People who run vacuum pumps, gauges, freeze dryers and small chambers join their pipes with clamped KF25 flanges. They open these joints often, by hand, sometimes in a cramped place. They need a loose centering ring with a seal to lay between the two flanges. It must line the pipes up, seal when the clamp is closed, and survive a clamp that is done up too hard. It must fit either way up.

Process gas and condensate reach it, and users clean it with water or ethanol or in an autoclave at 121 °C. Wear should be cheap to put right on site, without tools, from commonly stocked goods. It is a middle-priced article: cost matters, but a leak costs the user more.

A maker of vacuum fittings will build it. The shop has no labour for second set-ups, and tooling kept for this one size must be simple.

| Target or limit | Value |
|---|---|
| Yearly volume | 30,000 |
| Flanges, ISO 2861 | Recess 26.2 mm across, 2.5 mm deep, edge broken 0.1 mm; flat face out to 40 mm |
| Gap between flange faces, joint tight | 3.9 mm |
| Clamp force between flanges | up to 12 kN |
| Clear passage | at least 22 mm across |
| Offset between the two pipes | at most 0.5 mm |
| Outside diameter, also when clamped | at most 40 mm |
| Vacuum inside, air outside | to 1e-6 mbar |
| Helium leak | under 1e-8 mbar·l/s |
| Temperature | −10 to 130 °C |
| Hand force for upkeep | under 40 N |

## Design

## What the clamp and the air do

Two forces matter. Air presses the flanges together over the sealed circle. At about 33 mm across, that is 855 mm² × 0.101 N/mm² = 86 N. The clamp can add 12 kN, over a hundred times as much. The seal needs a few hundred newtons, so something other than the seal must take the rest.

The air also pushes the seal inward, towards the pipe, so it needs a wall behind it.

## A hard stop with a soft ring round it

A plain rubber gasket is the cheapest answer. It has no stop, so its squeeze would depend on how hard the user turns the clamp, and it would centre nothing.

Rubber bonded to a metal ring would solve both, but a worn seal would then scrap the metal too. It would also need a special mould and an adhesive that faces the vacuum.

I choose two separate pieces: a steel carrier, and a standard O-ring round it. The carrier has a rib 3.9 mm thick, on which the flanges land. A thin lip on each side enters a flange recess. The two sides are alike, so either way up works.

## How thick a cord for a 3.9 mm gap

I want the cord squeezed by 15 to 25% when the flanges stop. ISO 2861 lists an O-ring of 28 × 5 mm for this joint. On a 28.0 mm seat it keeps its 5 mm, so the squeeze is (5 − 3.9) / 5 = 22%. With the cord at ±0.13 mm, the bore at ±0.3 mm and the rib at ±0.05 mm, it runs from about 18.5 to 25%.

The near inch size, 27.94 × 5.33 mm, would keep about 5.33 mm and be squeezed 27%. A 4.5 mm cord would get only about 13%. The 5 mm cord stays.

The rubber is FKM of 75 Shore A. Nitrile ages fast at 130 °C, and silicone lets too much gas through for this leak rate.

## Keeping the O-ring on the carrier

On a plain cylinder, only friction would stop the O-ring from rolling off in the hand. I cut a concave seat into the rib, 2.6 mm in radius, so that it also takes the thickest cord, 2.565 mm in radius. Its root is 28.0 mm across, the same as the O-ring's bore. A 28.7 mm root would stretch the O-ring 2.5% and hold it harder, but the thickest cord would then stand about 40.3 mm across when clamped, past the 40 mm allowed. The rib's rims stand at 28.9 mm, so the ring must stretch 3% to leave. That holds it, yet fingers can still push it off; I estimate a peak of about 16 N.

The same hollow backs the cord against the outside air. The rib's edges have a 0.2 mm radius, because the rubber rides over them at every change.

## Lips that guide but never carry

Each lip is 26.0 mm across in the 26.2 mm recess. The bore is 22.2 mm, just over the 22 mm that must stay clear, which leaves a 1.9 mm wall. The lips only have to guide and could be thinner; it is the steel behind the seat that needs the narrow bore.

Each lip stands 2.05 mm above the rib. The cord stands 0.55 mm proud of the rib face, so the lip is 1.5 mm into the recess before rubber touches the flange. A 1 mm lip would be in by less than 0.5 mm.

A lip longer than the 2.5 mm recess would reach its floor before the flange met the rib. It would take the clamp force and hold the gap above 3.9 mm, and the cord would lose squeeze. As built, the lips stop 0.45 mm short.

## Steel for the rib

The flange bears on the flat of the rib between the 0.2 mm root radius and the rim radius, from 26.4 to 28.5 mm across. That is 90.5 mm², so 12,000 / 90.5 = 133 MPa. The section behind the seat is larger, 229 mm², and sees 52.5 MPa on average. But it is 2.9 mm thick and the load lies about 1.175 mm outside its middle, so the seat's root may reach 52.5 × (1 + 6 × 1.175 / 2.9) = 180 MPa. A 25 mm bore would leave only 1.5 mm of steel there and take it to about 279 MPa, past yield. Stainless steel 304 yields at about 205 MPa when cold, which leaves a thin margin there, but at about 160 MPa at 130 °C, which leaves none. It needs no plating against condensate or steam. A plastic carrier would creep under this load, and the gap would close.

## Turned from tube, moulded between two plates

At 30,000 a year the carrier is turned from 304 tube, 32 × 6 mm. Solid bar would mean drilling out a 22 mm hole. A pressed ring would need a costly tool and could not have the undercut seat.

Bore, lips, rib and seat are cut in one chucking, so they run true to each other. The back lip is chamfered on both edges before the blade parts the ring to length. The parted end neither seals nor carries load, so it needs no second set-up. Tumbling and passivating follow.

The O-ring is compression moulded at its free size between two plates that part on its equator. This puts the mould line 90° round the cord from the two sealing bands. Deflashing leaves a line about 0.04 mm high. With 16 cavities, a year takes 1,875 shots; at five minutes each, that is about 160 hours. A post-cure drives out what would otherwise gas into the vacuum. Nothing is bought in except tube and rubber compound, and users can fit any stock FKM O-ring of the standard size.

## Putting the two together

1. Wash and dry both pieces, and look the O-ring over for cuts.
2. Stand the carrier in a plastic nest and set a smooth cone on its upper lip.
3. Push the O-ring down the cone and over the rim until it drops into the seat.
4. Check that the mould line lies level all round; if it wanders, the cord is twisted.
5. Leak test samples between reference flanges, then bag.

## Check against the brief

- **Volume:** met for the O-ring, with about 160 hours of moulding a year. The carrier's turning time isn't worked out yet. Cost is not costed. Both are needed before release.
- **Flange fit:** met. There is 0.2 mm of play on the diameter and 0.45 mm left below each lip.
- **Gap of 3.9 mm:** to be tested. It holds with the flanges centred: the lip's root radius ends at 26.4 mm, just where the recess's broken edge ends. A flange that sits off centre meets this radius first, and the clamp has to push it back. If it can't, the radius must come down to 0.1 mm.
- **Clamp force:** not met at 130 °C, by the sum; to be tested, also with worn clamps. If the clamp bears evenly, the seat's root may see 180 MPa, just under yield when cold but past it when hot. If only half the rib carried the force, the steel would yield even cold. The carrier needs a stronger steel, such as cold-drawn tube, chosen for its yield at 130 °C.
- **Passage:** met, 22.2 mm.
- **Pipe offset:** met, 0.2 mm, or 0.3 mm with the lip at its lower limit of 25.9 mm.
- **Outside diameter:** met when free, 38.1 mm over the mould line. Clamped, the flanges flatten the thickest cord, 5.13 mm, over a band about 2.8 mm wide. Its section of 20.7 mm² thins to about 20.3 mm², because the ring is pushed outward and stretches. The cord is then about 2.8 + (20.3 − 3.9 × 2.8) / (0.785 × 3.9) = 5.86 mm wide, which makes 28 + 2 × 5.86 = 39.7 mm, or 39.8 mm over the mould line. At 130 °C the rubber swells and adds about 0.5 mm, so the thickest cord then reaches about 40.3 mm, a miss. The seat's root must shrink by at least 0.3 mm, with the steel behind it and the O-ring's play worked out afresh. To be tested, cold and hot. The O-ring isn't stretched on its seat, and one with its bore at the top of its tolerance has 0.3 mm of play there, so its hold on the carrier is to be tested too.
- **Vacuum and leak rate:** to be tested.
- **Temperature:** met by the rubber, which bears −15 to 150 °C; the steel is too weak at 130 °C under the full clamp force, as above. Sealing at the cold end and after repeated autoclaving is to be tested.
- **Cleaning and process gas:** both materials bear water and ethanol. The buyer has yet to name the gases; FKM fails in some, such as ammonia.
- **Upkeep force:** about 16 N by estimate; to be tested.

One trade-off remains. Nothing stands outside the O-ring, so against pressure from within only its own tension and the flanges' grip hold it. The joint is for vacuum; pressure much above the outside air would need an outer ring.

design.py (build123d, millimetres) builds the pieces and their assembly, and ends with product, the parts list, where each made piece names the folder of its shop programs. Its other words: bodies: what moves as one, the first standing still; joints: a tree, each at 0 in the pose drawn; holds_by: the pair that keeps a setting, or hand, or load; order: each copy with the way it comes from, and how far; show: about six seconds of the product at work; comes_out: pulls right out; bends: pressed aside as the other moves; yearly: how many are made in a year; spec: the ratings, loads, sizes and flows of such a product.

FILE: design.py
"""KF25 centering ring: a turned stainless carrier with a fluorocarbon O-ring round it."""

from build123d import *


# Carrier
LIP_D = 26  # enters the 26.2 x 2.5 recess of a KF25 flange, ISO 2861
BORE_D = 22.2  # at least 22 must stay clear; the steel behind the seat needs the rest
HEIGHT = 8  # over both lips; the lower lip mirrors the upper
RIB_T = 3.9  # the flanges stop on the rib, ISO 2861, with the cord squeezed 22 %
RIB_D = 28.9  # the O-ring must stretch 3 % to pass it
SEAT_D = 28  # root of the concave seat; keeps the thickest cord within 40 across when clamped
SEAT_R = 2.6  # cradles the cord against vacuum, the thickest too
ROOT_R = 0.2  # between lip and rib; clears an edge break of 0.1 on the flange's recess
RIM_R = 0.2  # edges of the rib, which the O-ring rides over
EDGE = 0.1  # chamfers on the ends of the lips

# O-ring, the size for KF25 in ISO 2861; it is drawn as it sits on the seat
FREE_ID, FREE_CORD = 28, 5  # +-0.3 and +-0.13, before it is fitted
FLASH_H, FLASH_W = 0.04, 0.1  # what deflashing leaves of the mould line round the equator

MID = HEIGHT / 2
LIP_H = (HEIGHT - RIB_T) / 2
SEAT_X = SEAT_D / 2 + SEAT_R  # centre of the seat's arc
CORD = round(FREE_CORD * ((FREE_ID + FREE_CORD) / (SEAT_D + FREE_CORD)) ** 0.5, 2)  # a seat wider than its bore thins it
CORD_X = (SEAT_D + CORD) / 2  # centre of the cord
RING_OD = SEAT_D + 2 * CORD
ENTRY = (HEIGHT - CORD) / 2  # a lip goes this far into a flange before the rubber lands
SQUEEZE = CORD - RIB_T
RIB_GIVE = 0.01  # rib and flanges yield this much, elastically, as the clamp comes tight
STRIP = 3.7  # from its seat, the O-ring is then over the rib and lies free


def make_carrier():
    with BuildPart() as carrier:
        with BuildSketch(Plane.XZ) as section:
            with Locations((BORE_D / 2, 0)):
                # sleeve, whose ends are the lips
                Rectangle((LIP_D - BORE_D) / 2, HEIGHT, align=(Align.MIN, Align.CENTER))
                chamfer(section.vertices(), EDGE)
                # rib
                Rectangle((RIB_D - BORE_D) / 2, RIB_T, align=(Align.MIN, Align.CENTER))
            rib_corners = section.vertices().filter_by_position(Axis.Y, -RIB_T / 2, RIB_T / 2)
            roots, rims = rib_corners.group_by(Axis.X)[-2:]
            fillet(roots, ROOT_R)
            fillet(rims, RIM_R)
            # seat
            with Locations((SEAT_X, 0)):
                Circle(SEAT_R, mode=Mode.SUBTRACT)
        revolve(axis=Axis.Z)
    return carrier.part


def make_o_ring():
    with BuildPart() as o_ring:
        with BuildSketch(Plane.XZ):
            with Locations((CORD_X, 0)):
                Circle(CORD / 2)
                Rectangle(CORD / 2 + FLASH_H, FLASH_W, align=(Align.MIN, Align.CENTER))
        revolve(axis=Axis.Z)
    return o_ring.part


if __name__ == "__main__":
    assembly = Compound(children=[
        Location((0, 0, MID)) * make_carrier(),  # Carrier-1
        Location((0, 0, MID)) * make_o_ring(),  # O-ring-1
    ])

SEATED = ["O-ring-1", "Carrier-1"]
# Fingers take the O-ring by its equator, which never faces the vacuum.
BY_HAND = {"grip": "O-ring-1", "at": [RING_OD / 2, 0, MID]}
WEIGHT = 0.16  # N
CLAMP = 12000  # N between the flanges, with 2 N m on the clamp's wing nut

product = {
    "name": "KF25 centering ring with fluorocarbon O-ring",
    "yearly": 30000,
    "pieces": {
        "Carrier": {"folder": "carrier", "material": "stainless steel 304", "finish": "stainless steel"},
        "O-ring": {"folder": "o_ring", "material": "rubber FKM", "finish": "#4f5352 rubber"},
    },
    "bodies": {"carrier": ["Carrier-1"], "seal": ["O-ring-1"]},
    # The O-ring stretches and rolls off over either lip alike; this slide comes out over the upper one only
    "joints": [{"name": "strip", "type": "slide", "on": "carrier", "moves": "seal", "at": [0, 0, MID], "axis": [0, 0, 1],
                "range": [0, STRIP], "comes_out": True, "holds_by": SEATED}],
    "bends": [SEATED],
    "order": [{"put": ["Carrier-1"]}, {"put": ["O-ring-1"], "from": [0, 0, 1], "travel": HEIGHT}],
    "show": [{"move": {"strip": STRIP}, "seconds": 3}, {"move": {"strip": 0}, "seconds": 3}],
    "spec": {
        "size": [RING_OD, RING_OD, HEIGHT],
        "grams": 16.2,
        "mates": [["Carrier-1", "KF 25"]],  # the ring of that joint; its flanges and clamp are sold apart
        "wetted": ["Carrier-1", "O-ring-1"],
        "meets": ["water", "ethanol", "autoclave"],
        "range_c": [-15, 150],
        "bar": 1,  # here and in flows: vacuum inside, so it acts from outside
        "flows": [{"of": "air", "bar": 1, "in": [0, 0, 1], "out": [0, 0, HEIGHT - 1], "bore": BORE_D}],
        # The clamp presses the rib between the flanges, on both faces and all round; given at one place
        "loads": [{"on": "Carrier-1", "newtons": CLAMP, "way": [0, 0, -1], "at": [(LIP_D + RIB_D) / 4, 0, HEIGHT - LIP_H]}],
        "acts": [
            {"act": "lift", "mate": "bench", "from": 0, "to": 30, **BY_HAND,
             "by": ["weight"], "curve": [[0, WEIGHT], [30, WEIGHT]], "source": "worked"},
            {"act": "set into flange", "mate": "KF 25 flange", "from": ENTRY, "to": 0, **BY_HAND,
             "by": ["weight"], "curve": [[ENTRY, -WEIGHT], [0.05, -WEIGHT], [0, 1]], "source": "worked"},
            # The hand turns the clamp's wing nut; given is the flange's force all round, on the cord and then on the rib
            {"act": "clamp between flanges", "mate": "KF 25 flanges and clamp", "from": 0, "to": SQUEEZE + RIB_GIVE,
             "grip": "O-ring-1", "at": [CORD_X, 0, MID + CORD / 2], "by": ["O-ring-1", "Carrier-1"],
             "curve": [[0, 0], [0.35, 84], [0.7, 240], [SQUEEZE, 490], [SQUEEZE + RIB_GIVE, CLAMP]], "source": "worked"},
            {"act": "take out of flange", "mate": "KF 25 flange", "from": 0, "to": ENTRY, **BY_HAND,
             "by": ["weight", "adhesion of the rubber"], "curve": [[0, WEIGHT], [0.1, 2], [0.3, WEIGHT], [ENTRY, WEIGHT]],
             "source": "worked; the adhesion is guessed"},
            # Pinched across its equator, the whole ring passes the rib at once; the force is the sum all round
            {"act": "push O-ring off", "joint": "strip", "from": 0, "to": STRIP, **BY_HAND, "hold": "Carrier-1",
             "by": [SEATED], "curve": [[0, 0], [0.3, 11], [0.7, 16], [1.5, 11], [1.8, 11], [2.9, 0], [STRIP, 0]], "source": "worked"},
            {"act": "push O-ring on", "joint": "strip", "from": STRIP, "to": 0, **BY_HAND, "hold": "Carrier-1",
             "by": [SEATED], "curve": [[STRIP, 0], [3.2, 0], [3, 10], [2.4, 15], [1.8, 11], [1.5, 11], [0, 0]], "source": "worked"},
        ],
    },
}
